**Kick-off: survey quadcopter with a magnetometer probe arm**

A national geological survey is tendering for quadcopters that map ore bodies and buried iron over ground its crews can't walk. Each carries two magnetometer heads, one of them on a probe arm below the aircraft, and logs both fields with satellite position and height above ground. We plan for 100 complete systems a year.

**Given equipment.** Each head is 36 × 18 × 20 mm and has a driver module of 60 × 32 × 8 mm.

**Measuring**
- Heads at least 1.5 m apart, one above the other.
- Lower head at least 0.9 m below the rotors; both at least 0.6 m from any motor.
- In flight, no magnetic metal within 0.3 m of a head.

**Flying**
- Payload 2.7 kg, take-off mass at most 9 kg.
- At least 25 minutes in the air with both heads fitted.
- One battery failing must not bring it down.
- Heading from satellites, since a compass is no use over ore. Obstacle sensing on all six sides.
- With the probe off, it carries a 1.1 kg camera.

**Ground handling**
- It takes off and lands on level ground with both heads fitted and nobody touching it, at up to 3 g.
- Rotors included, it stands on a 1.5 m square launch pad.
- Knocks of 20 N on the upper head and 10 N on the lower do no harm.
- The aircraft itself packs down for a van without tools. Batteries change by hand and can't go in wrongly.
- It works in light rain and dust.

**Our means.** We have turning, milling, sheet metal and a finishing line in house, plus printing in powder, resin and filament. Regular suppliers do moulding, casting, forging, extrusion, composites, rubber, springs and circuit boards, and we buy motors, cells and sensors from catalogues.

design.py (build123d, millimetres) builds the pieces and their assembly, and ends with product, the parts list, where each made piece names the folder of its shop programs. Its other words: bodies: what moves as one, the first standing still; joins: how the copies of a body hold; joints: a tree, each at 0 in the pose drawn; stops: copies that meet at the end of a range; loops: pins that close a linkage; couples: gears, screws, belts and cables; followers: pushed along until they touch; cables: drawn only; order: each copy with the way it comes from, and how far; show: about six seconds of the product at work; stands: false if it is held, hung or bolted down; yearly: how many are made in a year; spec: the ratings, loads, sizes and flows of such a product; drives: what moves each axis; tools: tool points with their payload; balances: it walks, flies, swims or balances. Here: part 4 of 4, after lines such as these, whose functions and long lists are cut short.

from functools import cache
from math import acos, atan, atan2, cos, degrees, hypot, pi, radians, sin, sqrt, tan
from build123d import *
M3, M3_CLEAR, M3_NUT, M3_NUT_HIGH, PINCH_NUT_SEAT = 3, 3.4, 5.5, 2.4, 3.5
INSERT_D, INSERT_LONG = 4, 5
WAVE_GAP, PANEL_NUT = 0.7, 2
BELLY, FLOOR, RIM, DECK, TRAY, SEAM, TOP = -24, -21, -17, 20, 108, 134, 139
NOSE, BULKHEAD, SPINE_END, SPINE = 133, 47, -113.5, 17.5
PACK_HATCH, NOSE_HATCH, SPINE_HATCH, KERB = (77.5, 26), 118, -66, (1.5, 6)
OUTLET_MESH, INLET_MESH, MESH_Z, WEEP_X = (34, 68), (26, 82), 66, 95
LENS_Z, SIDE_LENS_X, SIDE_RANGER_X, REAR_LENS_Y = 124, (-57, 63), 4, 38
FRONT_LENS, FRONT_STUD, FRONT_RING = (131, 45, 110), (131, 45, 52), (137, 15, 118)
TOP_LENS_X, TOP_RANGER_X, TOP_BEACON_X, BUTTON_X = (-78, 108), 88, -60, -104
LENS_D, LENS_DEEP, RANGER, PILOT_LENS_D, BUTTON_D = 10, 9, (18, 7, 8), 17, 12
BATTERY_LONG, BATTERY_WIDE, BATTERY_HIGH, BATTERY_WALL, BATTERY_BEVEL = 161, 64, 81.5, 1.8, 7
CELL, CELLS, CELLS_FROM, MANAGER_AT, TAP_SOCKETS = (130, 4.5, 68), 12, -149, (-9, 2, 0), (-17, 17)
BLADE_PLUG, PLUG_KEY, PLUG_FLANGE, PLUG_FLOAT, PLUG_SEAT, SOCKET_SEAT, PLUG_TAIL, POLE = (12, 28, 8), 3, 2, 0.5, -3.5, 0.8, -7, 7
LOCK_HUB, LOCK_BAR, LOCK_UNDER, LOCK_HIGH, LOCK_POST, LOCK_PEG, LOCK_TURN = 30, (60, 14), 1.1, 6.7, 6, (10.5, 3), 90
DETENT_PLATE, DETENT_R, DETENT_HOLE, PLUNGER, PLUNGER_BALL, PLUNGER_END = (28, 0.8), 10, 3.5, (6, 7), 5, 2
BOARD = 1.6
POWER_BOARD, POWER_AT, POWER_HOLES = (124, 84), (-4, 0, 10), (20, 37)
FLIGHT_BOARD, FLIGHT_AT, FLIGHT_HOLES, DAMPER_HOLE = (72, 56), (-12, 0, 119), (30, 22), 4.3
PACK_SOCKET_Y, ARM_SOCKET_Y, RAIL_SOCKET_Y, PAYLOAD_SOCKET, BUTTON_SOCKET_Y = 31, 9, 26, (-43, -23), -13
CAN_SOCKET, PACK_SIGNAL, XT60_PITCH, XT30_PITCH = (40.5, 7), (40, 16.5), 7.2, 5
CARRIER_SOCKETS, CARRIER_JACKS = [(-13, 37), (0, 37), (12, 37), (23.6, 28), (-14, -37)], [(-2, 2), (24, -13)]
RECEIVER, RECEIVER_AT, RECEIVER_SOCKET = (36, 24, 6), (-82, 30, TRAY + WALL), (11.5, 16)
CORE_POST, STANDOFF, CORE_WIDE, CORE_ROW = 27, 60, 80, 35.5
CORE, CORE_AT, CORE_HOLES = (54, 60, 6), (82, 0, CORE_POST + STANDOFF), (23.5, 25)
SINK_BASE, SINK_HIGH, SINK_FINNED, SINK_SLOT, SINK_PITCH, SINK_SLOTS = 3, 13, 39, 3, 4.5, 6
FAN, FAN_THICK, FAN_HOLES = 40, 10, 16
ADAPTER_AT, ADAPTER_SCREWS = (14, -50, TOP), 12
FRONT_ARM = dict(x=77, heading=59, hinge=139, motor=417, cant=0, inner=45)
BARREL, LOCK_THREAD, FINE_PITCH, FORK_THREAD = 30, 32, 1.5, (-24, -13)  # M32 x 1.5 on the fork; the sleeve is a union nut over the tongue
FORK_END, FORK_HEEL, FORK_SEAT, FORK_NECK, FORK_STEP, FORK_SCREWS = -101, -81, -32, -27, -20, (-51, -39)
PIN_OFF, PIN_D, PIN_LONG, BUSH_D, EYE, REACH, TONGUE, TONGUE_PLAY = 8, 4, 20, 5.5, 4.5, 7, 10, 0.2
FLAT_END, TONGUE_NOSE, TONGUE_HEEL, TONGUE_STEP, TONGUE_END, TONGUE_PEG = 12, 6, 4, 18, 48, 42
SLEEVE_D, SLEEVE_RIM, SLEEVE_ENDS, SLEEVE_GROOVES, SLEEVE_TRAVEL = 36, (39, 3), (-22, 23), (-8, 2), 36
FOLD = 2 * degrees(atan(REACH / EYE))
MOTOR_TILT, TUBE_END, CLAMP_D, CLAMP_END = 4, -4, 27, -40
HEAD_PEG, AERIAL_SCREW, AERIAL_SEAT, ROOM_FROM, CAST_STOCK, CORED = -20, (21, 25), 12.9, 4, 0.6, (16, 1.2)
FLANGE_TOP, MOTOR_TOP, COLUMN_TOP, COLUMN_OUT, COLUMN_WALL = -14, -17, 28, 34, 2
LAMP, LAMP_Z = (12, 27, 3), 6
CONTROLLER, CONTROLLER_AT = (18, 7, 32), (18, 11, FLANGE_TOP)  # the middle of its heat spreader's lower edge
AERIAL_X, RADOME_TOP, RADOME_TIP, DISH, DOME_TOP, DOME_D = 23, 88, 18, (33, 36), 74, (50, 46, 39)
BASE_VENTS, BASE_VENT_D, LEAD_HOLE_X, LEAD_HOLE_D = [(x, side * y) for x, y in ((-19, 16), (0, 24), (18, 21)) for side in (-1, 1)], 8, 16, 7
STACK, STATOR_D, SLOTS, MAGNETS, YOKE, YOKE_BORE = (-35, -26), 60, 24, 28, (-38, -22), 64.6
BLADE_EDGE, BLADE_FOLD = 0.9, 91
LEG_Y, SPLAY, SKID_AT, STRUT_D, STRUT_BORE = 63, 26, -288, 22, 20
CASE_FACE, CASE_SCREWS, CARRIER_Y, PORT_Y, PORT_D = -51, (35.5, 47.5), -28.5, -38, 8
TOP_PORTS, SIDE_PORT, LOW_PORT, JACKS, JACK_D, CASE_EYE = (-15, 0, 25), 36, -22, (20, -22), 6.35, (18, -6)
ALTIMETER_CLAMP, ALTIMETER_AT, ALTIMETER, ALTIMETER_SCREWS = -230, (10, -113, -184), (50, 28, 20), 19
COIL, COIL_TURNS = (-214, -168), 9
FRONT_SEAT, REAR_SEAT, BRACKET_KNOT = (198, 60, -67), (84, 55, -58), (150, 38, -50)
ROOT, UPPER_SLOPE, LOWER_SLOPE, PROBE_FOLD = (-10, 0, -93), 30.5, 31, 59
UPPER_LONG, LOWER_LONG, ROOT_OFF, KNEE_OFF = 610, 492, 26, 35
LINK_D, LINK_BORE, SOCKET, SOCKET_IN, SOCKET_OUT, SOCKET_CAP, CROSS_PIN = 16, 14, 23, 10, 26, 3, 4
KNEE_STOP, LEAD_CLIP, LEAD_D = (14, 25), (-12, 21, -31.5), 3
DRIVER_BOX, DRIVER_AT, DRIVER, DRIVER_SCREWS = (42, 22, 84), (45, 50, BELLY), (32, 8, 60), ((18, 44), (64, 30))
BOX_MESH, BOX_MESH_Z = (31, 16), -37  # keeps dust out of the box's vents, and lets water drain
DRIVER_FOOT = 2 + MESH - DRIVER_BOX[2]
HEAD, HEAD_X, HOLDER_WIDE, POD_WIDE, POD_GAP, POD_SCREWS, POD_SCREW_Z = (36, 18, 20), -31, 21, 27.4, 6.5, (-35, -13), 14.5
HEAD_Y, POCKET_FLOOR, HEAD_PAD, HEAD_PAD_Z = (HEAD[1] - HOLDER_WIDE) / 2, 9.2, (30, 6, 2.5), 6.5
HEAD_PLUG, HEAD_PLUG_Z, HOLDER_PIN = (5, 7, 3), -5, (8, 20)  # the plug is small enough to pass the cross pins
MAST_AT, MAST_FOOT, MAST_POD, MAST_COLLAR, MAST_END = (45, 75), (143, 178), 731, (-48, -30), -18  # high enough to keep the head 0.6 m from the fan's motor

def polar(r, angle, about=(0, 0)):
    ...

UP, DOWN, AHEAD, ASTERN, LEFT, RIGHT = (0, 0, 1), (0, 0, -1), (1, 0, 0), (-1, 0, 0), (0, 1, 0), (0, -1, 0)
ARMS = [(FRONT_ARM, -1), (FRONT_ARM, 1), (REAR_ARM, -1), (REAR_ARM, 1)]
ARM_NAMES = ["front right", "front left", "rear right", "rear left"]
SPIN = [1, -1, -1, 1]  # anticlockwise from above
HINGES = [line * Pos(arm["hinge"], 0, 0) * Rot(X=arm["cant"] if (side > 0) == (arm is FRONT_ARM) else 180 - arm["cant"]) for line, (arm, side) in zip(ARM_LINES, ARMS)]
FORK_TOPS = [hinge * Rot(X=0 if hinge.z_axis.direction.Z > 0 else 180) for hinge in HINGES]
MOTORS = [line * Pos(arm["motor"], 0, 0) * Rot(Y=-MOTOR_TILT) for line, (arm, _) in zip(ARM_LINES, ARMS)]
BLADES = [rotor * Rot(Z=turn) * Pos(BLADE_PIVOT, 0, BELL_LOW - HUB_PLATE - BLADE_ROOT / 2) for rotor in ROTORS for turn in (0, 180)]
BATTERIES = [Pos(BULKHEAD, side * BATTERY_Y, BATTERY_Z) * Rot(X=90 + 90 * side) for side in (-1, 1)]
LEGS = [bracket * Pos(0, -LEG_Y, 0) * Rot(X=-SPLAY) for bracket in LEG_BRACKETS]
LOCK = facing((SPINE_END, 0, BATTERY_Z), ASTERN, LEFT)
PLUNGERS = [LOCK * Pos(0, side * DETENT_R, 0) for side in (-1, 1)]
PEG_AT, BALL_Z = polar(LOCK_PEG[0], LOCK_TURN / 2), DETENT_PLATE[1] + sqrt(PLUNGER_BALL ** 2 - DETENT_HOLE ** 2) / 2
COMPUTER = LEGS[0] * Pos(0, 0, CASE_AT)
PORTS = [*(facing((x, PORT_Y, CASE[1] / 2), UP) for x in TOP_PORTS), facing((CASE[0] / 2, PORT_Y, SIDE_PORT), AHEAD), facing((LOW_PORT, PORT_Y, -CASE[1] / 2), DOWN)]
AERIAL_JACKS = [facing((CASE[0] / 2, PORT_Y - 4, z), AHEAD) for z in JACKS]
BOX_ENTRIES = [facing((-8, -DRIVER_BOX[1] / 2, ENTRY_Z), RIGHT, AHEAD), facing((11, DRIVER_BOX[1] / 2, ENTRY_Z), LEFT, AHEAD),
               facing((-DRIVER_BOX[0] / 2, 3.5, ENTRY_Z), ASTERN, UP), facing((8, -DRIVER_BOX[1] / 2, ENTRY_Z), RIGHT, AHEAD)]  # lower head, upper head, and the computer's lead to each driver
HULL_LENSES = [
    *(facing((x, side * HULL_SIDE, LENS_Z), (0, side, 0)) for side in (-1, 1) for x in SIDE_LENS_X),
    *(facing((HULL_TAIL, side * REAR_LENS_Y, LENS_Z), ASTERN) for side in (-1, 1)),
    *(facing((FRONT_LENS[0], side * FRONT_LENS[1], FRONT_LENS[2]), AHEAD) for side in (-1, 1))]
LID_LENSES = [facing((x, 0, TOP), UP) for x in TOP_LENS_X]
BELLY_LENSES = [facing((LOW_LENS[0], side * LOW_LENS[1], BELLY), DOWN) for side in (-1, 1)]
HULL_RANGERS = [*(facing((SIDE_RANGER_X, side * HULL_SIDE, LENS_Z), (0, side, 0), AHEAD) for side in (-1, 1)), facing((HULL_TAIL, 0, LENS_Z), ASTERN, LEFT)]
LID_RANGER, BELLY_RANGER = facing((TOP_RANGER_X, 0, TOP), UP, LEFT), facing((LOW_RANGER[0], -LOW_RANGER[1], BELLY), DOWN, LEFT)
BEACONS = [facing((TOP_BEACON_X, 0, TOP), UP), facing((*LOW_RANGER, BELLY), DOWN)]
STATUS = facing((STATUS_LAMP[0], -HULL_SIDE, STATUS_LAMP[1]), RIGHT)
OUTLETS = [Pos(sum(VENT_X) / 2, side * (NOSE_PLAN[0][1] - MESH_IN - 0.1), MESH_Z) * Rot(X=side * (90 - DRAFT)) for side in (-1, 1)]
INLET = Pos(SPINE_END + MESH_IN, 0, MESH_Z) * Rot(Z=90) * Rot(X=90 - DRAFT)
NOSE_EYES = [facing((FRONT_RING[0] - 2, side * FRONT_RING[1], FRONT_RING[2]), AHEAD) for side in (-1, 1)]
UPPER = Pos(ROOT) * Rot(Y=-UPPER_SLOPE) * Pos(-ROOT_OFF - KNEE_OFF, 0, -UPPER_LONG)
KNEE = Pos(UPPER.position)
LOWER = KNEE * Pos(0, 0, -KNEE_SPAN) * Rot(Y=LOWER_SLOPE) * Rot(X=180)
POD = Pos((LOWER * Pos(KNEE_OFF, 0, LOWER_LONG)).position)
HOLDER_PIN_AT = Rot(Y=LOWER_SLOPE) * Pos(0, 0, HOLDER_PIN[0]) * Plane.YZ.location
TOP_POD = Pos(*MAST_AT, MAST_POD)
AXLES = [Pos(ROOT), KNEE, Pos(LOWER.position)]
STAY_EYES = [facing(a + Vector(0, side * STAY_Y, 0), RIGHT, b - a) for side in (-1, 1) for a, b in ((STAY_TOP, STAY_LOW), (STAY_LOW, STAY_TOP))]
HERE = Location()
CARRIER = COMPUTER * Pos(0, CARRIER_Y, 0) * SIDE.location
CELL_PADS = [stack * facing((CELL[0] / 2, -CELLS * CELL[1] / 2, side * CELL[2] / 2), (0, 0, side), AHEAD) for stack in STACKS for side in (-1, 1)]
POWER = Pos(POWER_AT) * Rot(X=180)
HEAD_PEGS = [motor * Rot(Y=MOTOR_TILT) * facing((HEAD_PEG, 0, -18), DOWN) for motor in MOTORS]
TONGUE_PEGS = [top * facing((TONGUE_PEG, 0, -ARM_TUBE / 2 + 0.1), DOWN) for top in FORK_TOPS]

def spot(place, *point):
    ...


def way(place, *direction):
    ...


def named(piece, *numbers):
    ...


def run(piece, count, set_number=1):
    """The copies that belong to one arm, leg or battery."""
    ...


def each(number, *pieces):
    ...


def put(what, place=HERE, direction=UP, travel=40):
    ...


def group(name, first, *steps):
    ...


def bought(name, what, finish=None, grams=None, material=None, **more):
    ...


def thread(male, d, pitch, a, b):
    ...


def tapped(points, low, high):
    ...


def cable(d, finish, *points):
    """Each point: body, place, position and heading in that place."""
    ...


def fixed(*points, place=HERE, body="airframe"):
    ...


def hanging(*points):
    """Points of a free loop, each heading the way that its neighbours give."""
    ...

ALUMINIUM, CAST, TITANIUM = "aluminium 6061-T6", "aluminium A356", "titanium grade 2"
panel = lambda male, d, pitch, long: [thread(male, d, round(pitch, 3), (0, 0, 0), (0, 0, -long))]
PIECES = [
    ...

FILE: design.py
    bought("Computer standoff", "hexagon standoff M3 x 60, male and female", "aluminium", material=ALUMINIUM,
           threads=[thread(True, M3, 0.5, (0, 0, 0), (0, 0, -INSERT_LONG)), *tapped([(0, 0)], STANDOFF - 10, STANDOFF)]),
    *(bought(name, "ball plunger 6 x 7, ball 5, stroke 1.5, 6 to 12 N", "stainless steel", material="stainless steel 304") for name in ("Detent plunger", "Detent ball")),
    bought("Blade wave washer", "wave spring washer 10.4 x 18 x 0.25, 1.4 free, 30 N at 0.7", "stainless steel", 0.3, "stainless spring steel 301", flexible=True),
    bought("Lead grommet", "silicone grommet 5.4 x 7 x 4.5", "black rubber", material="silicone"), bought("Lead liner", "silicone cable bush 14 x 15.8 x 8", "black rubber", material="silicone"),
    *(bought(name, f"self-adhesive water-repellent vent mesh {x} x {y}, 0.2 openings", "black fabric", material="fabric") for name, (x, y) in (("Outlet mesh", OUTLET_MESH), ("Inlet mesh", INLET_MESH))),
    bought("Box mesh", f"self-adhesive polyester dust mesh {BOX_MESH[0]} x {BOX_MESH[1]}, 0.07 openings", "black fabric", material="fabric"),
    bought("Breather", "self-adhesive ePTFE vent membrane 14 mm", "black fabric", material="fabric"), bought("Light pipe", "panel light pipe 3 x 10", "clear", material="PC"),
    bought("Lock washer", "ISO 7093 wide washer 3.2 x 9 x 0.8", "stainless steel", material="stainless steel 304"), bought("Stay washer", "ISO 7093 wide washer 3.2 x 9 x 0.8", "stainless steel", material=TITANIUM),
    bought("Hinge pin", "ISO2338 4x20"), bought("Leg pin", "ISO2338 3x30"), bought("Cross pin", "ISO2338 4x22", material=TITANIUM),
    bought("Plug pin", "ISO2338 3x22"), bought("Tee pin", "ISO2338 3x26"), bought("Holder pin", "ISO2338 3x20", material=TITANIUM),
    bought("Hinge bush", "friction hinge bush 4 x 5.5 x 10, sprung steel, 0.9 N m", "stainless steel", material="stainless spring steel 301"),  # holds a folded arm against 3 N at its motor
    bought("Axle bolt", "ISO7380 M3x35", material=TITANIUM), bought("Axle nut", "ISO10511 M3", material=TITANIUM), bought("Stay screw", "ISO7380 M3x6", material=TITANIUM),
    bought("Pod screw", "TAPPING 2.9x9.5", material=TITANIUM),
    bought("Board damper", "silicone damping grommet M3 with brass sleeve, 7 x 5.6", "blue rubber", material="silicone"),
    bought("Stator", "frameless brushless motor 6009, 48 V 850 W, 24 slots, 28 magnets, 130 rpm/V", "copper", 115),
    bought("Magnet ring", "frameless brushless motor 6009, 48 V 850 W, 24 slots, 28 magnets, 130 rpm/V", "#55565c paint", 55),
    bought("Speed controller", "sensorless speed controller 60 V 25 A, CAN, on an aluminium heat spreader", "green", 22),
    bought("Arm lamp", "navigation lamp module 5 V 0.5 W", "white plastic", 3),
    bought("Radio antenna", "2.4 / 5.8 GHz dipole antenna 48 x 12", "green", 3), bought("Satellite antenna", "multi-band helical GNSS antenna 30 x 32, 3.3 V", "white plastic", 16),
    bought("Vision camera", "sealed camera module 10 mm, 3.3 V 0.2 W", "black plastic", 3), bought("Infrared ranger", "infrared time-of-flight ranger 3.3 V 0.2 W", "#4a1028 plastic", 3),
    bought("Beacon", "strobe beacon module 10 mm, 12 V 1 W", "clear", 3), bought("Pilot camera", "sealed wide-angle camera 17 mm, 5 V 1 W", "black plastic", 12),
    bought("Front ranger", "infrared time-of-flight ranger 17 mm, 3.3 V 0.3 W", "black plastic", 6), bought("Power button", "sealed push button 12 mm, 12 V 50 mA", "black plastic", 4, threads=panel(True, BUTTON_D, 0.75, 12)),
    bought("Satellite receiver", "dual-antenna RTK GNSS receiver module 3.3 V 0.7 W, with bias for two active antennas", "aluminium", 10), bought("Status lamp", "sealed indicator lamp 5 mm, 3.3 V 0.05 W", "#30c878 plastic", 1),
    bought("Vision computer", "vision and radio computer board 12 V 12 W, with keyed sockets and fused outlets", "aluminium", 60), bought("Fan", "fan 40 x 40 x 10, 12 V 1 W", "black plastic", 15),
    bought("Expansion socket", "sealed USB-C panel socket 24 V 4 A", "black plastic", 3), bought("Expansion adapter", "USB-C expansion adapter 24 V 4 A", "#80838c plastic", 25),
    bought("Cell pack", "lithium polymer pouch cells 12S1P, 52.8 V 5935 mAh, with 13-way balance lead and thermistor", "aluminium", 1170),
    bought("Management board", "12S battery protection and balancing module 60 A, with fuse, CAN, wake input and thermistor input", "green", 35),
    bought("Battery plug", "keyed blade battery plug 60 V 60 A, with 4 signal contacts", "black plastic", 10), bought("Battery socket", "keyed blade battery socket 60 V 60 A, with 4 signal contacts", "black plastic", 12),
    # One shell, with inserts that don't take each other's leads: 3 poles for the supply, 4 for a sensor, 5 for the altimeter, 6 for the aircraft's data
    *(bought(name, "M8 circular socket with locking plug, 30 V 4 A", "black plastic", 8, threads=panel(True, PORT_D, 0.5, 8)) for name in ("Computer plug", "Box plug")),
    bought("Aerial jack", "SMA bulkhead jack", "brass", 3, threads=panel(True, JACK_D, 25.4 / 36, 5)),
    *(bought(name, f"panel nut {size}", "brass", material="brass C360", threads=panel(False, d, pitch, PANEL_NUT))
      for name, size, d, pitch in (("Button nut", "M12 x 0.75", BUTTON_D, 0.75), ("Plug nut", "M8 x 0.5", PORT_D, 0.5), ("Box nut", "M8 x 0.5", PORT_D, 0.5), ("Jack nut", "1/4-36", JACK_D, 25.4 / 36))),
    bought("Altimeter", "laser altimeter 5 V 1 W", "black plastic", 45, threads=tapped([(-ALTIMETER_SCREWS, 0), (ALTIMETER_SCREWS, 0)], -7, 0)),
    *(bought(name, "rubidium total-field magnetometer head 36 x 18 x 20, 1000 to 150000 nT, with plug-in lead", finish, grams)
      for name, finish, grams in (("Sensor head", "white plastic", 18), ("Head plug", "black plastic", 0.2))),
    bought("Sensor driver", "magnetometer driver module 12 V 2.5 W", "green", 25)]

BLADE_COPIES = [*run("Anticlockwise blade", 2, 1), *run("Clockwise blade", 2, 1), *run("Clockwise blade", 2, 2), *run("Anticlockwise blade", 2, 2)]
ARM_TUBES = [*run("Front arm tube", 2), *run("Rear arm tube", 2)]
AERIALS = [*(each(n, "Radome", "Radio antenna") for n in (1, 2)), *(each(n, "Antenna dish", "Antenna dome", "Satellite antenna") for n in (1, 2))]
BATTERY_PIECES = ("Battery case", "Battery cap", "Cell pack", "Management board", "Battery plug")
SIDES = ("right", "left")
UNLOCKED = SLEEVE_TRAVEL / FINE_PITCH * 360
bodies, joins, joints, stops, drives = {"airframe": ["Chassis-1"]}, [], [], [], []


def stowed(k):
    arm = ARM_NAMES[k]
    return {f"{arm} sleeve": UNLOCKED, f"{arm} rotor": 0, f"{arm} blade 1": 88, f"{arm} blade 2": -88}


for k, (arm, hinge, motor) in enumerate(zip(ARM_NAMES, HINGES, MOTORS)):
    n = k + 1
    outer, inner = run("Bearing outer ring", 2, n), run("Bearing inner ring", 2, n)
    housing, base, bell, tongue, fork = each(n, "Motor housing", "Motor base", "Motor bell", "Arm tongue", "Arm fork")
    bodies[f"{arm} arm"] = [tongue, housing, base, ARM_TUBES[k], *AERIALS[k], *outer, *each(n, "Hinge bush", "Speed controller", "Arm lamp", "Stator", "Lead grommet", "Lead liner"),
                            *run("Pinch screw", 2, n), *run("Pinch nut", 2, n), *run("Motor screw", 4, n), *run("Cover screw", 2, n), *each(n, "Tongue set screw", "Housing set screw")]
    bodies[f"{arm} sleeve"] = each(n, "Lock sleeve", "Sleeve ring")
    bodies[f"{arm} rotor"] = [bell, *inner, *each(n, "Motor shaft", "Bearing spacer", "Shaft washer", "Shaft screw", "Magnet ring", "Propeller hub", "Clamp plate"), *run("Propeller screw", 2, n), *run("Blade wave washer", 2, n)]
    joins += [[fork, "Chassis-1", "glue"], [fork, f"Root block-{n}", "glue"], [f"Root block-{n}", "Chassis-1", "glue"],
              [f"Hinge pin-{n}", fork, "press"], [f"Hinge bush-{n}", tongue, "press"], [ARM_TUBES[k], tongue, "glue"], [housing, ARM_TUBES[k], "clamp"],
              [f"Speed controller-{n}", housing, "glue"], [f"Arm lamp-{n}", housing, "glue"],  # in heat-conducting silicone, which peels off for a repair
              *([piece, AERIALS[k][0], "glue"] for piece in AERIALS[k][1:]), [f"Stator-{n}", base, "glue"], [f"Magnet ring-{n}", bell, "glue"],
              *([ring, base, "press"] for ring in outer), [f"Motor shaft-{n}", bell, "press"], [f"Lead grommet-{n}", base, "snap"], [f"Lead liner-{n}", housing, "glue"],
              [f"Shaft screw-{n}", f"Motor shaft-{n}", "glue"]]  # thread locker; the drive's torque goes through the bell and not through this screw
    joints += [
        {"name": f"{arm} fold", "type": "hinge", "on": "airframe", "moves": f"{arm} arm", "at": spot(hinge, 0, PIN_OFF, 0), "axis": way(hinge, *UP), "range": [0, round(FOLD, 1)],
         "after": {**stowed(k), **({**stowed(k + 2), f"{ARM_NAMES[k + 2]} fold": round(FOLD, 1)} if k < 2 else {})}, "holds_by": each(n, "Hinge bush", "Hinge pin")},
        {"name": f"{arm} sleeve", "type": "screw", "on": f"{arm} arm", "moves": f"{arm} sleeve", "at": spot(hinge, 0, 0, 0), "axis": way(hinge, *AHEAD), "pitch": FINE_PITCH, "range": [0, UNLOCKED],
         "comes_out": True, "holds_by": [f"Sleeve ring-{n}", ARM_TUBES[k]]},  # it leaves the fork's thread after six turns, and slides the rest of the way
        {"name": f"{arm} rotor", "type": "hinge", "on": f"{arm} arm", "moves": f"{arm} rotor", "at": spot(motor, 0, 0, sum(STACK) / 2), "axis": way(motor, *UP)}]
    stops += [{"joint": f"{arm} fold", "at": at, "between": [tongue, fork]} for at in (0, round(FOLD, 1))]
    drives.append({"joint": f"{arm} rotor", "by": each(n, "Stator", "Magnet ring"), "rated": 0.9, "peak": 1.5, "speed": 5400 * 6, "brake": False})
    for b in (1, 2):
        copy, place = BLADE_COPIES[2 * k + b - 1], BLADES[2 * k + b - 1]
        bodies[f"{arm} blade {b}"] = [copy]
        joints.append({"name": f"{arm} blade {b}", "type": "hinge", "on": f"{arm} rotor", "moves": f"{arm} blade {b}", "at": spot(place, 0, 0, 0), "axis": way(place, *UP),
                       "range": [-BLADE_FOLD, BLADE_FOLD], "holds_by": [f"Blade wave washer-{2 * k + b}", copy]})
        stops += [{"joint": f"{arm} blade {b}", "at": at, "between": [copy, f"Propeller hub-{n}"]} for at in (-BLADE_FOLD, BLADE_FOLD)]

bodies["battery lock"], followers = ["Battery lock-1", *run("Detent plunger", 2)], []
joints.append({"name": "battery lock", "type": "hinge", "on": "airframe", "moves": "battery lock", "at": spot(LOCK, 0, 0, 4), "axis": way(LOCK, *UP), "range": [0, LOCK_TURN], "holds_by": ["Detent ball-1", "Detent plate-1"]})
stops += [{"joint": "battery lock", "at": at, "between": ["Battery lock-1", "Hull-1"]} for at in (0, LOCK_TURN)]
joins.append(["Detent plate-1", "Hull-1", "glue"])
for n, plunger in enumerate(PLUNGERS, 1):
    bodies[f"detent ball {n}"] = each(n, "Detent ball")
    joints.append({"name": f"detent ball {n}", "type": "slide", "on": "battery lock", "moves": f"detent ball {n}", "at": spot(plunger, 0, 0, BALL_Z), "axis": way(LOCK, *UP),
                   "range": [0, round(PLUNGER[1] + LOCK_UNDER - PLUNGER_END - BALL_Z - PLUNGER_BALL / 2, 1)]})
    followers.append({"joint": f"detent ball {n}", "between": [f"Detent ball-{n}", "Detent plate-1"], "toward": -1})
    joins.append([f"Detent plunger-{n}", "Battery lock-1", "glue"])
for n, (side, battery) in enumerate(zip(SIDES, BATTERIES), 1):
    case, cap, cells, _, plug = each(n, *BATTERY_PIECES)
    bodies[f"{side} battery"] = each(n, *BATTERY_PIECES) + run("Cell pad", 2, n) + run("Management screw", 4, n)
    joints.append({"name": f"{side} battery", "type": "slide", "on": "airframe", "moves": f"{side} battery", "at": spot(battery, -BATTERY_LONG / 2, 0, 0), "axis": list(ASTERN),
                   "range": [0, BATTERY_LONG + 20], "comes_out": True, "after": {"battery lock": LOCK_TURN}, "holds_by": ["Battery lock-1", case]})
    socket, leg_plug, strut, tee, skid = each(n, "Leg socket", "Leg plug", "Leg strut", "Skid tee", "Skid")
    joins += [[cap, case, "glue"], [cells, case, "glue"], [plug, cap, "glue"], [f"Battery socket-{n}", "Hull-1", "glue"],  # both halves float in silicone
              *([pad, piece, "glue"] for pad in run("Cell pad", 2, n) for piece in (cells, case)),
              [socket, f"Leg bracket-{n}", "glue"], [f"Leg pin-{n}", socket, "press"], [leg_plug, strut, "glue"], [strut, tee, "glue"],
              [f"Plug pin-{n}", leg_plug, "glue"], [f"Tee pin-{n}", tee, "glue"], [skid, tee, "glue"], *([c, skid, "press"] for c in run("Skid cap", 2, n))]

bodies["upper link"] = ["Root socket-1", "Upper link-1", "Upper knee socket-1", *named("Cross pin", 1, 2)]
bodies["knee"] = ["Right knee plate-1", "Left knee plate-1", *named("Axle", 2, 3), *named("Axle bolt", 3, 4, 5, 6), *named("Axle nut", 3, 4, 5, 6), *run("Stay stud", 2), *run("Stay washer", 2, 2), *run("Stay screw", 2, 2)]
bodies["lower link"] = [*each(1, "Lower knee socket", "Lower link", "Lower holder", "Upper bumper", "Lower bumper", "Sensor head", "Head plug", "Head pad", "Holder pin"), "Cross pin-3", *run("Pod screw", 8)]
joints += [
    {"name": "probe root", "type": "hinge", "on": "airframe", "moves": "upper link", "at": spot(AXLES[0], 0, 0, 0), "axis": list(RIGHT), "range": [0, PROBE_FOLD], "holds_by": "load"},
    {"name": "upper knee", "type": "hinge", "on": "upper link", "moves": "knee", "at": spot(AXLES[1], 0, 0, 0), "axis": list(LEFT), "range": [0, PROBE_FOLD]},
    {"name": "lower knee", "type": "hinge", "on": "knee", "moves": "lower link", "at": spot(AXLES[2], 0, 0, 0), "axis": list(LEFT), "range": [0, PROBE_FOLD]}]
stops += [{"joint": "probe root", "at": at, "between": ["Root socket-1", "Stop sleeve-1"]} for at in (0, PROBE_FOLD)]
stops.append({"joint": "probe root", "at": 0, "between": ["Lower knee socket-1", "Upper knee socket-1"]})
loops = []
for n, side in enumerate(SIDES, 1):
    bodies[f"{side} stay"] = [f"Stay-{n}", *run("Stay eye", 2, n)]
    joints.append({"name": f"{side} stay", "type": "hinge", "on": "airframe", "moves": f"{side} stay", "at": spot(STAY_EYES[2 * n - 2], 0, 0, 0), "axis": list(RIGHT)})
    loops.append({"between": [f"{side} stay", "knee"], "at": spot(STAY_EYES[2 * n - 1], 0, 0, 0), "axis": list(RIGHT)})
    joins += [*([eye, f"Stay-{n}", "glue"] for eye in run("Stay eye", 2, n)), [f"Stay stud-{n}", f"{side.title()} knee plate-1", "glue"], [f"Sensor driver-{n}", "Driver box-1", "glue"],
              [f"Box mesh-{n}", "Driver box-1", "glue"], [f"Friction washer-{n}", "Probe yoke-1", "glue"]]
joins += [
    *([c, "Hull-1", "glue"] for c in [*run("Vision camera", 8), *run("Infrared ranger", 3), "Pilot camera-1", "Front ranger-1", "Status lamp-1"]),  # all three covers: bedded in silicone
    *([c, "Lid-1", "glue"] for c in [*named("Vision camera", 9, 10), "Infrared ranger-4", "Beacon-1", "Expansion socket-1"]),
    *([c, "Belly cover-1", "glue"] for c in [*named("Vision camera", 11, 12), "Infrared ranger-5", "Beacon-2"]),
    *([c, "Belly cover-1", "press"] for c in run("Belly insert", 6)), *([c, "Lid-1", "press"] for c in run("Lid insert", 6)),  # knurled, and set with heat
    *([c, "Chassis-1", "press"] for c in run("Deck insert", 4)),
    *([c, "Hull-1", "glue"] for c in [*run("Outlet mesh", 2), "Inlet mesh-1", "Lid gasket-1", "Satellite receiver-1"]),  # on their adhesive backs
    *([c, "Computer case-1", "glue"] for c in [*run("Light pipe", 2), "Computer gasket-1"]), ["Breather-1", "Computer lid-1", "glue"], ["Holder pin-1", "Lower holder-1", "glue"],
    *([c, "Leg strut-1", "clamp"] for c in run("Clamp cap", 3)),
    ["Upper link-1", "Root socket-1", "glue"], ["Upper link-1", "Upper knee socket-1", "glue"], ["Lower link-1", "Lower knee socket-1", "glue"], ["Lower link-1", "Lower holder-1", "glue"],
    *([pin, socket, "glue"] for pin, socket in zip(run("Cross pin", 3), each(1, "Root socket", "Upper knee socket", "Lower knee socket"))),
    ["Stay pin-1", "Probe yoke-1", "glue"], ["Head pad-1", "Lower holder-1", "glue"], ["Head pad-2", "Upper holder-1", "glue"],
    ["Mast foot-1", "Mast-1", "clamp"], ["Upper holder-1", "Mast-1", "clamp"]]


def arm_steps(k):
    n, hinge, motor = k + 1, HINGES[k], MOTORS[k]
    bearing = lambda i: each(2 * k + i, "Bearing outer ring", "Bearing inner ring")
    aerial = AERIALS[k]
    aerial_steps = [put(aerial[1], motor, DOWN, 70)] if k < 2 else [put(aerial[2], motor), put(aerial[1], motor, UP, 50)]
    return [
        group(f"rotor {n}", f"Motor bell-{n}", put(f"Motor shaft-{n}", motor), put(f"Magnet ring-{n}", motor)),  # then balanced to G6.3, with putty inside the bell's rim
        group(f"motor {n}", f"Motor base-{n}", put(bearing(1), motor, DOWN), put(f"Bearing spacer-{n}", motor), put(bearing(2), motor), put(f"Lead grommet-{n}", motor), put(f"Stator-{n}", motor, DOWN),
              put(f"@rotor {n}", motor, DOWN, 50), put(f"Shaft washer-{n}", motor), put(f"Shaft screw-{n}", motor)),
        group(f"aerial {n}", aerial[0], *aerial_steps),
        group(f"head {n}", f"Motor housing-{n}", put(f"Lead liner-{n}", motor, ASTERN, 50), put(f"Speed controller-{n}", motor, DOWN, 50), put(f"Arm lamp-{n}", motor, AHEAD, 10)),
        group(f"sleeve {n}", f"Lock sleeve-{n}", {"put": [f"Sleeve ring-{n}"], "in_place": "opened"}),
        group(f"tongue {n}", f"Arm tongue-{n}", put(f"Hinge bush-{n}", hinge)),
        put(f"@tongue {n}", hinge, AHEAD), put(f"Hinge pin-{n}", hinge), put(ARM_TUBES[k], hinge, AHEAD), put(f"Tongue set screw-{n}", TONGUE_PEGS[k], UP, 10),
        put(f"@sleeve {n}", hinge, AHEAD, 300), put(f"@head {n}", hinge, AHEAD, 50), put(f"Housing set screw-{n}", HEAD_PEGS[k], UP, 20),
        put(run("Pinch nut", 2, n), motor, LEFT, 20), put(run("Pinch screw", 2, n), motor, RIGHT, 30), put(f"@motor {n}", motor, DOWN), put(run("Motor screw", 4, n), motor, UP, 60),
        put(f"@aerial {n}", motor), *(put(screw, motor, out, 20) for screw, out in zip(run("Cover screw", 2, n), (RIGHT, LEFT)))]


def propeller_steps(k):
    """The two blades of a rotor are a pair, matched on a moment balance to 2 g mm."""
    n, motor = k + 1, MOTORS[k]
    return [put(what, motor, DOWN, 25) for what in (f"Propeller hub-{n}", BLADE_COPIES[2 * k:2 * k + 2], run("Blade wave washer", 2, n), f"Clamp plate-{n}", run("Propeller screw", 2, n))]


def leg_steps(n):
    leg = LEGS[n - 1]
    caps = run("Skid cap", 2, n)
    return [group(f"leg {n}", f"Skid tee-{n}", put(f"Skid-{n}", leg, AHEAD, 200), put(caps[0], leg, ASTERN), put(caps[1], leg, AHEAD), put(f"Leg strut-{n}", leg), put(f"Leg sleeve-{n}", leg), put(f"Leg plug-{n}", leg, UP, 60),
                  put(each(n, "Plug pin", "Tee pin"), leg, AHEAD)),
            put(f"@leg {n}", leg, DOWN)]


def battery_steps(n):
    return [group(f"battery cap {n}", f"Battery cap-{n}", put(f"Battery plug-{n}", HERE, AHEAD), put(f"Management board-{n}", HERE, ASTERN), put(run("Management screw", 4, n), HERE, ASTERN)),
            group(f"cells {n}", f"Cell pack-{n}", *(put(pad, place, UP, 10) for pad, place in zip(run("Cell pad", 2, n), CELL_PADS[2 * n - 2:]))),
            group(f"battery {n}", f"Battery case-{n}", put(f"@cells {n}", HERE, AHEAD, 150), put(f"@battery cap {n}", HERE, AHEAD)), put(f"@battery {n}", HERE, ASTERN, 200)]


order = [
    {"put": ["Chassis-1"]},
    *(step for n, top in enumerate(FORK_TOPS, 1) for step in (put(f"Root block-{n}", HERE, DOWN), put(f"Arm fork-{n}", top, AHEAD, 80), put(run("Fork screw", 2, n), top, UP, 20))),
    *(step for n, leg in enumerate(LEGS, 1) for step in (
        group(f"leg mount {n}", f"Leg bracket-{n}", put(f"Leg socket-{n}", leg, DOWN), put(f"Leg pin-{n}", leg, AHEAD)), put(f"@leg mount {n}", HERE, DOWN), put(run("Leg screw", 4, n)))),
    put(run("Deck insert", 4)), put(run("Computer standoff", 4)), put("Vision computer-1"), put("Heat sink-1"), put(run("Heat sink screw", 4)), put("Fan-1"), put(run("Fan screw", 4)),
    group("flight controller", "Flight board-1", put(run("Board damper", 4), travel=10)),
    group("hull", "Hull-1", put(run("Battery socket", 2), HERE, ASTERN, 15), *(put(f"Outlet mesh-{n}", place, UP, 10) for n, place in enumerate(OUTLETS, 1)), put("Inlet mesh-1", INLET, UP, 8),
          put("Satellite receiver-1"), put("Status lamp-1", STATUS, UP, 10), *(put(f"Vision camera-{n}", place, UP, 20) for n, place in enumerate(HULL_LENSES, 1)),
          *(put(f"Infrared ranger-{n}", place, UP, 20) for n, place in enumerate(HULL_RANGERS, 1)), put(["Pilot camera-1", "Front ranger-1"], HERE, AHEAD),
          put("@flight controller"), put(run("Flight board screw", 4))),
    put("@hull"), put(run("Hull screw", 6), HERE, DOWN, 60), put("Power board-1", HERE, DOWN, 50), put(run("Power board screw", 4), HERE, DOWN, 50),
    *(step for k in range(4) for step in arm_steps(k)),
    put("Leg tie-1", HERE, DOWN), put(run("Tie screw", 4), HERE, DOWN), put(run("Root screw", 16), HERE, DOWN),
    group("belly", "Belly cover-1", put(run("Belly insert", 6), HERE, DOWN), put([*named("Vision camera", 11, 12), "Infrared ranger-5", "Beacon-2"], HERE, DOWN)),
    put("@belly", HERE, DOWN), put(run("Belly screw", 5), HERE, DOWN), *(put(run("Fork screw", 2, n), top, DOWN, 20) for n, top in enumerate(FORK_TOPS, 5)),
    # The lid goes on last, once the leads of hull, arms, belly and lid are plugged into the vision computer from above.
    group("lid", "Lid-1", put(run("Lid insert", 6)), put([*named("Vision camera", 9, 10), "Infrared ranger-4", "Beacon-1", "Power button-1", "Expansion socket-1"]), put("Button nut-1", HERE, DOWN)),
    put("Lid gasket-1"), put("@lid"), put(run("Lid screw", 6)), put("Lid screw-7", HERE, RIGHT), put("Lid screw-8", HERE, LEFT),
    put("Payload bracket-1", HERE, AHEAD, 80), put(run("Bracket foot screw", 2), HERE, DOWN), put(run("Bracket nose screw", 2), HERE, AHEAD, 20),
    *battery_steps(1), *battery_steps(2),
    group("lock", "Battery lock-1", *(put(each(n, "Detent plunger", "Detent ball"), LOCK, DOWN, 15) for n in (1, 2))),
    *(put(piece, LOCK) for piece in ("Detent plate-1", "@lock", "Lock washer-1", "Lock screw-1")),
    group("yoke", "Probe yoke-1", *({"put": [f"Friction washer-{n}"], "path": [[0, inward, 0], [0, 0, -60]]} for n, inward in ((1, 4), (2, -4)))), put("@yoke", HERE, DOWN), put(run("Kit screw", 4), HERE, DOWN, 110),
    group("drivers", "Driver box-1", put("Box mesh-1", travel=90), put("Box mesh-2", HERE, AHEAD, 10), put(run("Sensor driver", 2), travel=90),
          *(step for n, place in enumerate(BOX_ENTRIES, 1) for step in (put(f"Box plug-{n}", place), put(f"Box nut-{n}", place, DOWN, 7)))),
    put("@drivers", HERE, DOWN), put(named("Kit screw", 5, 6), HERE, DOWN, 100),
    group("upper link", "Upper link-1", put("Root socket-1", UPPER), put("Upper knee socket-1", UPPER, DOWN), put(run("Cross pin", 2), HERE, RIGHT), put(["Axle-1", "Axle-2", "Stop sleeve-1"], HERE, RIGHT)),
    put("@upper link", UPPER, DOWN, 80), put(run("Axle bolt", 2), HERE, RIGHT), put(run("Axle nut", 2), HERE, LEFT, 12), put("Stay pin-1", HERE, RIGHT, 60),
    group("lower link", "Lower link-1", put("Lower knee socket-1", LOWER, DOWN), put("Cross pin-3", HERE, RIGHT), put("Axle-3", HERE, RIGHT), put("Lower holder-1", LOWER),
          put("Holder pin-1", HOLDER_PIN_AT), put("Head pad-1", HERE, RIGHT), put(each(1, "Sensor head", "Head plug"), HERE, RIGHT), put("Upper bumper-1", LOWER, DOWN), put("Lower bumper-1", HERE, DOWN, 60),
          put(named("Pod screw", 1, 3, 5, 7), HERE, RIGHT), put(named("Pod screw", 2, 4, 6, 8), HERE, LEFT)),
    group("right plate", "Right knee plate-1", put("Stay stud-1", HERE, LEFT)), group("left plate", "Left knee plate-1", put("Stay stud-2", HERE, RIGHT)),
    put("@right plate", HERE, RIGHT), put(named("Axle bolt", 3, 4, 5, 6), HERE, RIGHT), put("@lower link", HERE, LEFT), put("@left plate", HERE, LEFT), put(named("Axle nut", 3, 4, 5, 6), HERE, LEFT),
    *(step for n, out in ((1, RIGHT), (2, LEFT)) for step in (
        group(f"stay {n}", f"Stay-{n}", *(put(f"Stay eye-{e + 1}", STAY_EYES[e], ASTERN) for e in (2 * n - 2, 2 * n - 1))),
        put(f"@stay {n}", HERE, out, 12), put(named("Stay washer", n, n + 2), HERE, out, 10), put(named("Stay screw", n, n + 2), HERE, out, 10))),
    *leg_steps(1), *leg_steps(2),
    group("computer", "Computer case-1",
          *(step for kind, nut, places in (("Computer plug", "Plug nut", PORTS), ("Aerial jack", "Jack nut", AERIAL_JACKS)) for n, place in enumerate(places, 1)
            for step in (put(f"{kind}-{n}", COMPUTER * place), put(f"{nut}-{n}", COMPUTER * place, DOWN, 10))),
          put("Carrier board-1", COMPUTER, RIGHT), put(run("Carrier screw", 4), COMPUTER, RIGHT), put(run("Light pipe", 2), COMPUTER, DOWN, 15),
          put("Computer gasket-1", COMPUTER, RIGHT), put("Computer lid-1", COMPUTER, RIGHT), put("Breather-1", COMPUTER, RIGHT), put(run("Computer lid screw", 4), COMPUTER, RIGHT)),
    put("@computer", COMPUTER, RIGHT), put(run("Clamp cap", 2), COMPUTER, LEFT, 20), put(run("Clamp screw", 4), COMPUTER, LEFT, 20),
    group("altimeter", "Altimeter bracket-1", put("Altimeter-1", HERE, DOWN), put(run("Altimeter screw", 2))),
    put("@altimeter", COMPUTER, LEFT, 20), put("Clamp cap-3", COMPUTER, RIGHT, 20), put(run("Clamp screw", 2, 3), COMPUTER, RIGHT, 20),
    put("Expansion adapter-1"), put(run("Adapter screw", 2)), put("Mast foot-1"), put(run("Mast screw", 4)), put("Mast-1"), put("Pinch nut-9", HERE, ASTERN), put("Pinch screw-9", HERE, AHEAD),
    group("upper pod", "Upper holder-1", put("Head pad-2", HERE, RIGHT), put(each(2, "Sensor head", "Head plug"), HERE, RIGHT), put("Mast bumper-1"), put(named("Pod screw", 9, 11), HERE, RIGHT), put(named("Pod screw", 10, 12), HERE, LEFT)),
    put("@upper pod"), put("Pinch nut-10", HERE, ASTERN), put("Pinch screw-10", HERE, AHEAD),
    *(step for k in range(4) for step in propeller_steps(k))]

# Supply rails
#   48 V (52.8 V full), 75 A peak: two packs, each switched, fused and balanced by its management board, through the keyed blade sockets, 12 AWG leads
#     and an ideal diode each to the power board, so that neither pack can charge the other. With one pack out, the flight controller holds the total below 60 A
#   48 V, 18 A an arm: power board, two 16 AWG cores in FEP, speed controller, three phase leads, stator; a CAN pair commands the controller, whose 5 V lights the arm lamp.
#     The controllers freewheel and feed nothing back
#   24 V, 4 A, fused: power board, expansion socket, adapter, white lead, carrier board; the socket's data lead brings satellite time and its pulse from the vision computer
#   12 V, 3 A, fused at its outlet: power board to the vision computer, which feeds the fan, lamps, cameras, rangers and radio antennas by a ribbon or coax each
#   12 V, 0.5 A: a converter that feeds the flight board only, with the other 12 V rail behind a diode as its reserve; the board's 3.3 V feeds the satellite receiver and its two antennas
#   12 V and 5 V from the carrier board: the two sensor drivers, a lead each, which feed the heads, and the altimeter
# The power button grounds the wake line, which runs through the flight and power boards to both packs; they then switch on, and off again on a CAN command.
# A stick command stops the motors; there are no brakes, encoders or stop button.
WHITE, BLUE, COAX, RIBBON = "#e6eaee plastic", "#1670c0 plastic", "#8a8a8a plastic", "#b87a2a plastic"
SOCKET_Z = POWER_AT[2] - BOARD - 3
FRONT_EDGE, REAR_EDGE = POWER_AT[0] + POWER_BOARD[0] / 2, POWER_AT[0] - POWER_BOARD[0] / 2
CORE_TOP, CORE_REAR, CORE_REAR_Z = CORE_AT[2] + BOARD + 3, CORE_AT[0] - CORE[0] / 2, CORE_AT[2] + BOARD + 2
POLES = ((1, "red plastic"), (-1, "black rubber"))
FLIGHT_Z, FLIGHT_FRONT, FLIGHT_REAR = FLIGHT_AT[2] + BOARD + 2, FLIGHT_AT[0] + FLIGHT_BOARD[0] / 2, FLIGHT_AT[0] - FLIGHT_BOARD[0] / 2


def back_of(place, deep):
    return fixed(((0, 0, -deep), DOWN), place=place)


def down_to_computer(slot, side):
    """Into one of the sockets along its sides, counted from the rear."""
    x = CORE_REAR + 5 + 4.5 * slot
    return fixed(((x, side * CORE_ROW, CORE_TOP + 11), DOWN), ((x, side * CORE_ROW, CORE_TOP), DOWN))


def up_the_spine(y):
    return fixed(((SPINE_HATCH - 5, y, DECK - 6), UP), ((SPINE_HATCH - 5, y, DECK + KERB[1]), UP), ((SPINE_HATCH + 20, y, 50), AHEAD), ((10, y, 60), (1, 0, 0.6)), ((CORE_REAR, y, CORE_REAR_Z), AHEAD))


def along_tray(x, slot, side, lane, z=LENS_Z):
    return fixed(((x, side * lane, z - 2), AHEAD), ((BULKHEAD, side * lane, z - 7), AHEAD)) + down_to_computer(slot, side)


def service_loop(slot, side):
    """It hangs in the nose, and lets the lid lie beside the hull while its leads are plugged in."""
    x = CORE_REAR + 5 + 4.5 * slot
    return fixed(((x, side * 59, 108), DOWN), ((x, side * 59, 62), DOWN), ((x, side * 52.5, 55), (0, -side, 0)), ((x, side * 46, 62), UP), ((x, side * 48, CORE_TOP + 6), UP),
                 ((x, side * 42, CORE_TOP + 13), (0, -side, 0)), ((x, side * CORE_ROW, CORE_TOP + 6), DOWN), ((x, side * CORE_ROW, CORE_TOP), DOWN))


def slack(hinge, arm, body, phase):
    """A lead lies coiled in the arm's tube, and pays out the 15 mm that folding takes."""
    start, end, quarters = TONGUE_END + 18, arm["motor"] - arm["hinge"] + TUBE_END - 24, 12
    step, radii = (end - start) / quarters, [5.5 * min(1, (q + 1) / 2, (quarters + 1 - q) / 2) for q in range(quarters + 1)]
    return fixed(*(((start + q * step, *polar(r, phase + 90 * q)), (step, *polar(r * pi / 2, phase + 90 * q + 90))) for q, r in enumerate(radii)), place=hinge, body=body)


cables = []

for k, (name, hinge, motor, (arm, side)) in enumerate(zip(ARM_NAMES, HINGES, MOTORS, ARMS)):
    body, end = f"{name} arm", 1 if arm is FRONT_ARM else -1
    through_arm = lambda y, z, phase: [*fixed(((FORK_END, y, z), AHEAD), ((FORK_STEP, y, z), AHEAD), place=hinge),
                                       *fixed(((TONGUE_STEP, y, z), AHEAD), ((TONGUE_END + 4, y, z), AHEAD), place=hinge, body=body), *slack(hinge, arm, body, phase)]
    in_head = lambda *points: fixed(*points, place=motor, body=body)
    edge, face = CONTROLLER[0] / 2 - 2, CONTROLLER_AT[1] - CONTROLLER[1]
    to_controller = lambda z: in_head(((TUBE_END, face - 2, z), AHEAD), ((CONTROLLER_AT[0] - edge, face + 1.5, z), AHEAD))
    for pole, finish in POLES:
        socket = ((FRONT_EDGE if end > 0 else REAR_EDGE, side * ARM_SOCKET_Y + pole * end * XT30_PITCH / 2, SOCKET_Z), (end, 0, 0))
        cables.append(cable(2.4, finish, *fixed(socket), *through_arm(0.6, 1.3 * pole, 90 + 90 * pole), *to_controller(1.5 * pole - 1)))
    cables.append(cable(1.6, "white plastic", *fixed(((end * CAN_SOCKET[0], -side * CAN_SOCKET[1], BOARD + 4), UP), place=POWER), *fixed(((end * 70 - 4, side * 12, -7), (end, side * 0.1, 0.1))),
                        *through_arm(0.9, 3.6, 90), *to_controller(3.5)))
    if end > 0:
        x = CORE_REAR + CORE[0] - 4
        feed = fixed(((x, side * CORE_ROW, CORE_TOP), UP), ((x + 4, side * 30, CORE_TOP + 9), (1, -side * 1.2, 0)), ((NOSE_HATCH - 2, side * 20, CORE_TOP - 4), DOWN),
                     ((NOSE_HATCH, side * 6, DECK + 14), DOWN), ((NOSE_HATCH, side * 6, DECK - 6), DOWN), ((103, side * 7, -3), ASTERN), ((90, side * 17, -3), (0, side, 0)))
    else:
        x, y, z = RECEIVER_AT[0] + side * 6, RECEIVER_AT[1] - RECEIVER[1] / 2, RECEIVER_AT[2] + RECEIVER[2] / 2 + 1
        feed = fixed(((x, y, z), RIGHT), ((x, 3, TRAY - 6), DOWN), ((SPINE_HATCH - 6, side * 8, DECK + 14), DOWN), ((SPINE_HATCH - 6, side * 8, DECK - 8), DOWN), ((-84, side * 8, -3), ASTERN))
    aerial = ((AERIAL_X, 0, RADOME_TOP - 52 if end > 0 else DISH[1] - 1), UP)
    cables.append(cable(1.6, COAX, *feed, *through_arm(0.9, -3.6, 270), *in_head(((TUBE_END, -3, 3), AHEAD), ((ROOM_FROM, -3, 3), AHEAD), ((17, -2, 17), (0.4, 0, 1)), aerial)))
    for (x, y), finish in zip((polar(1.4, a) for a in (0, 120, 240)), ("black rubber", "red plastic", "yellow plastic")):
        cables.append(cable(2.2, finish, *in_head(((LEAD_HOLE_X + 2 * x, face, 2 - 2.5 * y), (0, -0.4, -1)), ((LEAD_HOLE_X + x, y, FLANGE_TOP), DOWN), ((LEAD_HOLE_X + x, y, STACK[1]), DOWN))))
    cables.append(cable(1, RIBBON, *in_head(((CONTROLLER_AT[0] + edge, face + 1, LAMP_Z), AHEAD), ((COLUMN_OUT + 0.5 - LAMP[2], face, LAMP_Z), AHEAD))))
for n, (side, battery) in enumerate(zip((-1, 1), BATTERIES)):
    (x, y), cells, board = PACK_HATCH, CELLS_FROM + CELL[0], MANAGER_AT[0]
    from_socket = lambda z: fixed(((BLADE_PLUG[2] + 4, 0, z), AHEAD), place=battery)  # the left socket is turned over with its pack, so that plus meets plus on both sides
    in_pack = lambda a, b, y, z: fixed(((a, y, z), AHEAD), ((b, y, z), AHEAD), place=battery, body=f"{SIDES[n]} battery")
    for pole, finish in POLES:
        lane, pin = side * (y + 1) + pole * XT60_PITCH / 2, side * PACK_SOCKET_Y + pole * XT60_PITCH / 2
        cables += [cable(3.6, finish, *from_socket(POLE * pole), *fixed(((x + 2, lane, DECK + 10), DOWN), ((x + 2, lane, DECK - 1), DOWN), ((FRONT_EDGE + 7, pin, SOCKET_Z), ASTERN), ((FRONT_EDGE, pin, SOCKET_Z), ASTERN))),
                   cable(3.6, finish, *in_pack(cells, board - BOARD, 0, POLE * pole)), cable(3.6, finish, *in_pack(board, PLUG_TAIL, 0, POLE * pole))]
    cables += [cable(2, "white plastic", *from_socket(0), *fixed(((x - 2, side * (y - 7), DECK + 10), DOWN), ((x - 2, side * (y - 7), DECK - 8), DOWN), ((60, side * 19, -8), ASTERN)),
                     *fixed(((PACK_SIGNAL[0], -side * PACK_SIGNAL[1], BOARD + 4), DOWN), place=POWER)),
               cable(2, "white plastic", *in_pack(board, PLUG_TAIL, 0, 0)),
               *(cable(1, RIBBON, *in_pack(cells, board - BOARD - 3, MANAGER_AT[1] + y, 0)) for y in TAP_SOCKETS)]  # the 13 cell taps, and the thermistor's pair
    rear, fore = HULL_LENSES[2 * n:2 * n + 2]
    cables += [
        cable(1, RIBBON, *back_of(rear, LENS_DEEP), *along_tray(SIDE_LENS_X[0] + 14, 1, side, 43)),
        cable(1, RIBBON, *back_of(HULL_RANGERS[n], RANGER[2]), *along_tray(SIDE_RANGER_X + 24, 2, side, 41, LENS_Z + 2)),
        cable(1, RIBBON, *back_of(fore, LENS_DEEP), *fixed(((SIDE_LENS_X[1] + 8, side * 44, LENS_Z - 4), (1, -side, -0.5))), *down_to_computer(4, side)),
        cable(1, RIBBON, *back_of(HULL_LENSES[4 + n], LENS_DEEP), *along_tray(-90, 0, side, REAR_LENS_Y)),
        cable(1, RIBBON, *back_of(HULL_LENSES[6 + n], LENS_DEEP), *fixed(((107, side * FRONT_LENS[1], FRONT_LENS[2]), ASTERN)), *down_to_computer(8, side)),
        cable(1, RIBBON, *back_of(NOSE_EYES[n], (16, 12)[n]), *fixed(((108, side * 26, FRONT_RING[2] - 2), (-1, side * 1.5, -0.5))), *down_to_computer(9, side))]
cables += [
    cable(1, RIBBON, *back_of(HULL_RANGERS[2], RANGER[2]), *along_tray(-64, 3, -1, 35, LENS_Z - 2)),
    cable(1, RIBBON, *back_of(STATUS, 5), *fixed(((BULKHEAD + 14, -48, LENS_Z - 2), (1, 0.3, -0.3))), *down_to_computer(5, -1)),
    cable(1, RIBBON, *back_of(LID_LENSES[0], LENS_DEEP), *fixed(((TOP_LENS_X[0] + 3, 12, LENS_Z - 2), LEFT)), *along_tray(-56, 3, 1, 35, LENS_Z - 2)),
    cable(1, RIBBON, *back_of(BEACONS[0], LENS_DEEP), *fixed(((TOP_BEACON_X + 2, 12, LENS_Z), LEFT)), *along_tray(-44, 5, 1, 33)),
    cable(1, RIBBON, *back_of(LID_LENSES[1], LENS_DEEP), *fixed(((TOP_LENS_X[1] - 4, 12, LENS_Z), LEFT)), *service_loop(7, 1)),
    cable(1, RIBBON, *back_of(LID_RANGER, RANGER[2]), *fixed(((TOP_RANGER_X, -12, LENS_Z), RIGHT)), *service_loop(7, -1)),
    *(cable(1, RIBBON, *back_of(place, deep), *fixed(((SPINE_HATCH - 5, place.position.Y * 0.6, -6), (0, -y, 0))), *up_the_spine(y))
      for place, deep, y in ((BELLY_LENSES[0], LENS_DEEP, -9), (BELLY_RANGER, RANGER[2], -7.5), (BELLY_LENSES[1], LENS_DEEP, 9), (BEACONS[1], LENS_DEEP, 7.5))),
    cable(1.5, "black rubber", *back_of(Pos(BUTTON_X, 0, TOP), 12), *fixed(((BUTTON_X + 6, -2, TRAY), (0.3, 0, -1)), ((BUTTON_X + 14, -6, 70), AHEAD), ((BUTTON_X + 34, -10, TRAY), (0.3, 0, 1)),
                                                                           ((FLIGHT_REAR, BUTTON_SOCKET_Y, FLIGHT_Z), AHEAD))),  # its service loop hangs in the spine
    cable(3, "black rubber", *fixed(((REAR_EDGE, -RAIL_SOCKET_Y, SOCKET_Z), ASTERN), ((-76, -18, 4), LEFT), ((SPINE_HATCH - 5, -5, DECK), UP), ((SPINE_HATCH, -3, TRAY), UP), ((FLIGHT_REAR, 0, FLIGHT_Z), AHEAD))),
    cable(3, "black rubber", *fixed(((REAR_EDGE, RAIL_SOCKET_Y, SOCKET_Z), ASTERN), ((-76, 18, 4), RIGHT)), *up_the_spine(4)[1:]),
    cable(2, "black rubber", *fixed(((FLIGHT_FRONT, 0, FLIGHT_Z), AHEAD), ((39, -2, TRAY), DOWN), ((CORE_REAR, -3, CORE_REAR_Z), AHEAD))),
    cable(2, "black rubber", *fixed(((RECEIVER_AT[0] + RECEIVER[0] / 2, 24, RECEIVER_AT[2] + 3), AHEAD), ((-54, 22, 122), (0.3, 0, 1)), ((-42, 16, 131), AHEAD), ((-9, 16, 133), AHEAD)),
          *fixed(((*RECEIVER_SOCKET, BOARD + 4), DOWN), place=Pos(FLIGHT_AT))),
    cable(1.5, "black rubber", *fixed(((CORE_AT[0] + 5, FAN / 2, CORE_AT[2] + CORE[2] + SINK_HIGH + FAN_THICK / 2), LEFT)), *down_to_computer(6, 1)),
    cable(3, "black rubber", *back_of(Pos(ADAPTER_AT), 9), *fixed(((ADAPTER_AT[0] - 12, -46, 117), ASTERN), ((-44, -38, 116), ASTERN), ((SPINE_HATCH + 1, -20, 120), LEFT), ((SPINE_HATCH + 4, 4, TRAY), DOWN),
                                                                   ((SPINE_HATCH - 1, 0, DECK + 10), DOWN), ((SPINE_HATCH - 5, 0, 4), DOWN), ((-60, 12, -11), (1, 1, 0))), *fixed(((*PAYLOAD_SOCKET, BOARD + 9), DOWN), place=POWER)),
    cable(2, "white plastic", *back_of(Pos(ADAPTER_AT) * Pos(3, 0, 0), 9), *fixed(((30, -46, 116), AHEAD), ((52, -48, 116), AHEAD), ((74, -54, 118), (1, -0.3, 0))), *service_loop(6, -1))]

plug_end = lambda place, sense: fixed(((0, 0, 20), (0, 0, sense)), place=place)
CASE_PLUGS, BOX_PLUGS = [COMPUTER * port for port in PORTS], [Pos(DRIVER_AT) * entry for entry in BOX_ENTRIES]
DRIVER_TOP = DRIVER_FOOT + DRIVER[2]
DRIVER_PLUGS = [(-8, 1 - DRIVER[1] / 2), (11, DRIVER[1] / 2 - 1), (-7, DRIVER[1] / 2), (8, 1 - DRIVER[1] / 2)]  # each driver has one head and one lead from the computer
head_end = lambda pod, body="airframe": fixed(((HEAD_X + HEAD[0] / 2, 0, HEAD_PLUG_Z), AHEAD), place=pod, body=body)
coil = [((STRUT_D / 2 + 2.3) * sin(a), -(STRUT_D / 2 + 2.3) * cos(a), COIL[1] + (COIL[0] - COIL[1]) * a / (2 * pi * COIL_TURNS), a) for a in (q * pi / 2 for q in range(-1, 4 * COIL_TURNS + 1))]
cables += [
    *(cable(1.6, "black rubber", *back_of(port, 8), *fixed(((*socket, BOARD + 4), DOWN), place=CARRIER)) for port, socket in zip(CASE_PLUGS, CARRIER_SOCKETS)),
    *(cable(1.2, COAX, *back_of(COMPUTER * jack, 5), *fixed(((*socket, BOARD + 2), DOWN), place=CARRIER)) for jack, socket in zip(AERIAL_JACKS, CARRIER_JACKS)),
    *(cable(1, RIBBON, *back_of(port, 8), *fixed(((*socket, DRIVER_TOP), DOWN), place=Pos(DRIVER_AT))) for port, socket in zip(BOX_PLUGS, DRIVER_PLUGS)),
    cable(4, WHITE, *fixed(((ADAPTER_AT[0] + 7, -75, TOP - 17), (0, -0.6, -1))), *hanging((21, -78, 122), (22, -87, 96), (27, -92, 55), (52, -100, 21), (80, -100, 24), (88, -100, 52), (60, -103, 73), (24, -107, 55), (0, -104, 0)), *plug_end(CASE_PLUGS[1], -1)),
    cable(4, WHITE, *fixed(((ADAPTER_AT[0] + 16, -75, TOP - 17), (0, -0.6, -1))), *hanging((30, -78, 122), (34, -87, 96), (48, -89, 64), (80, -92, 22), (103, -104, -14), (88, -114, -43), (61, -114, -48)), *plug_end(CASE_PLUGS[3], -1)),
    cable(2, "black rubber", *fixed(((-18, -2, 10), (-0.5, 0, 1)), ((-6, -2, 33), AHEAD), ((7, -2, 10), (-0.2, 0, -1)), place=Pos(ADAPTER_AT))),  # loop on the adapter
    cable(LEAD_D, WHITE, *plug_end(CASE_PLUGS[0], 1), *hanging((-15, -100, 0), (-42, -97, 35), (-73, -98, 12), (-68, -96, -30), (-44, -62, -44), (-37, -25, -27), (-37, 25, -27), (-20, 50, -35), (4, 53, -38)), *plug_end(BOX_PLUGS[2], -1)),
    cable(LEAD_D, WHITE, *plug_end(CASE_PLUGS[2], 1), *hanging((25, -112, -15), (32, -100, 12), (54, -88, 22), (68, -84, -2), (60, -76, -32), (54, -40, -40), (53, 19, -38)), *plug_end(BOX_PLUGS[3], -1)),
    cable(3, BLUE, *plug_end(CASE_PLUGS[4], 1), *fixed(((-34, -32, -212), (-0.4, 0.6, -0.3)), ((-34, -6, -190), (0.2, 0.3, 1)), place=LEGS[0]),
          *fixed(*(((x, y, z), (cos(a), sin(a), -0.06)) for x, y, z, a in coil[1:-2]), place=LEGS[0]), *fixed(((-41, -15, -9), LEFT), ((-ALTIMETER[0] / 2, 0, -10), AHEAD), place=Pos(ALTIMETER_AT))),
    cable(LEAD_D, "black rubber", *head_end(TOP_POD), *fixed(((0, 0, MAST_END), DOWN), place=TOP_POD),
          *fixed(((*MAST_AT, MAST_FOOT[1]), DOWN), ((*MAST_AT, TOP - 3), DOWN), ((56, 76, 104), DOWN), ((56, 76, 20), DOWN), ((56, 94, -24), DOWN)), *plug_end(BOX_PLUGS[1], -1)),
    cable(LEAD_D, "black rubber", *head_end(POD, "lower link"), *fixed(*(((0, 4, z), UP) for z in (2, 30)), place=POD * Rot(Y=LOWER_SLOPE), body="lower link"),
          *fixed(((KNEE_OFF + 4, 0, 40), DOWN), ((KNEE_OFF + 4, 0, -SOCKET_IN - 12), DOWN), place=LOWER, body="lower link"),
          *fixed(((64, -22, -44), (0.5, -1, 0)), ((84, -54, -20), UP), ((62, -22, 2), (-0.6, 1, 0)), place=KNEE, body="knee"),
          *fixed(((KNEE_OFF + 4, 0, -SOCKET_IN - 5), UP), ((KNEE_OFF + 4, 0, UPPER_LONG + SOCKET_IN + 5), UP), place=UPPER, body="upper link"),
          *fixed(((-70, 8, -64), (0, 0.3, 1)), ((-44, 19, -38), (1, 0.2, 0.4)), (LEAD_CLIP, AHEAD), ((8, 32, -40), (1, 0.1, -0.5)), ((27, 29, -56), (1, -0.6, -0.5)), ((37, 17, -60), RIGHT), ((37, 7, -49), UP)),
          *plug_end(BOX_PLUGS[0], -1))]

spin = lambda turns: {f"{arm} rotor": 360 * turns * hand for arm, hand in zip(ARM_NAMES, SPIN)}
product = {
    "name": "Survey quadcopter with a folding magnetometer arm",
    "yearly": 100,  # complete survey systems
    "pieces": {name: piece for entry in PIECES for name, piece in entry.items()},
    "bodies": bodies, "joins": joins, "joints": joints, "stops": stops, "loops": loops, "followers": followers,
    "couples": [{"follows": "lower knee", "drive": "upper knee", "ratio": 1, "between": ["Lower knee socket-1", "Upper knee socket-1"]}],
    "drives": drives, "balances": True, "stands": False,
    "tools": [{"on": "Sensor head-1", "at": spot(POD, HEAD_X, HEAD_Y, 0), "payload_kg": 0},
              # The aircraft's own mount, between the four damper seats. The probe folds through the room under it, so a camera is flown with the probe taken off.
              {"on": "Payload bracket-1", "at": spot(HERE, (FRONT_SEAT[0] + REAR_SEAT[0]) / 2, 0, FRONT_SEAT[2]), "payload_kg": 1.1}],
    "cables": cables, "order": order,
    "show": [{"move": spin(4), "seconds": 1.5, "steady": True}, {"move": {**spin(10), "probe root": PROBE_FOLD}, "seconds": 2.25, "steady": True},
             {"move": {**spin(16), "probe root": 0}, "seconds": 2.25, "steady": True}],
    "spec": {"grams": 7900, "volts": 52.8, "watts": 900,  # aircraft 3.6 kg, batteries 2.7, sensor kit 1.2, computer and altimeter 0.4
             "loads": [*({"on": f"Motor bell-{n}", "newtons": 50, "way": way(motor, *UP)} for n, motor in enumerate(MOTORS, 1)),  # full thrust
                       *({"on": skid, "newtons": 130, "way": list(UP), "at": spot(leg, 0, 0, SKID_AT)} for skid, leg in zip(run("Skid", 2), LEGS)),  # 9 kg landing at 3 g
                       {"on": "Payload bracket-1", "newtons": 33, "way": list(DOWN), "at": spot(HERE, *FRONT_SEAT)},  # a camera, when the probe is taken off
                       {"on": "Battery lock-1", "newtons": 80, "way": list(ASTERN)},  # both packs at 3 g
                       {"on": "Upper holder-1", "newtons": 20, "way": list(RIGHT)}, {"on": "Lower holder-1", "newtons": 10, "way": list(LEFT)}]},  # knocks on the pods
}
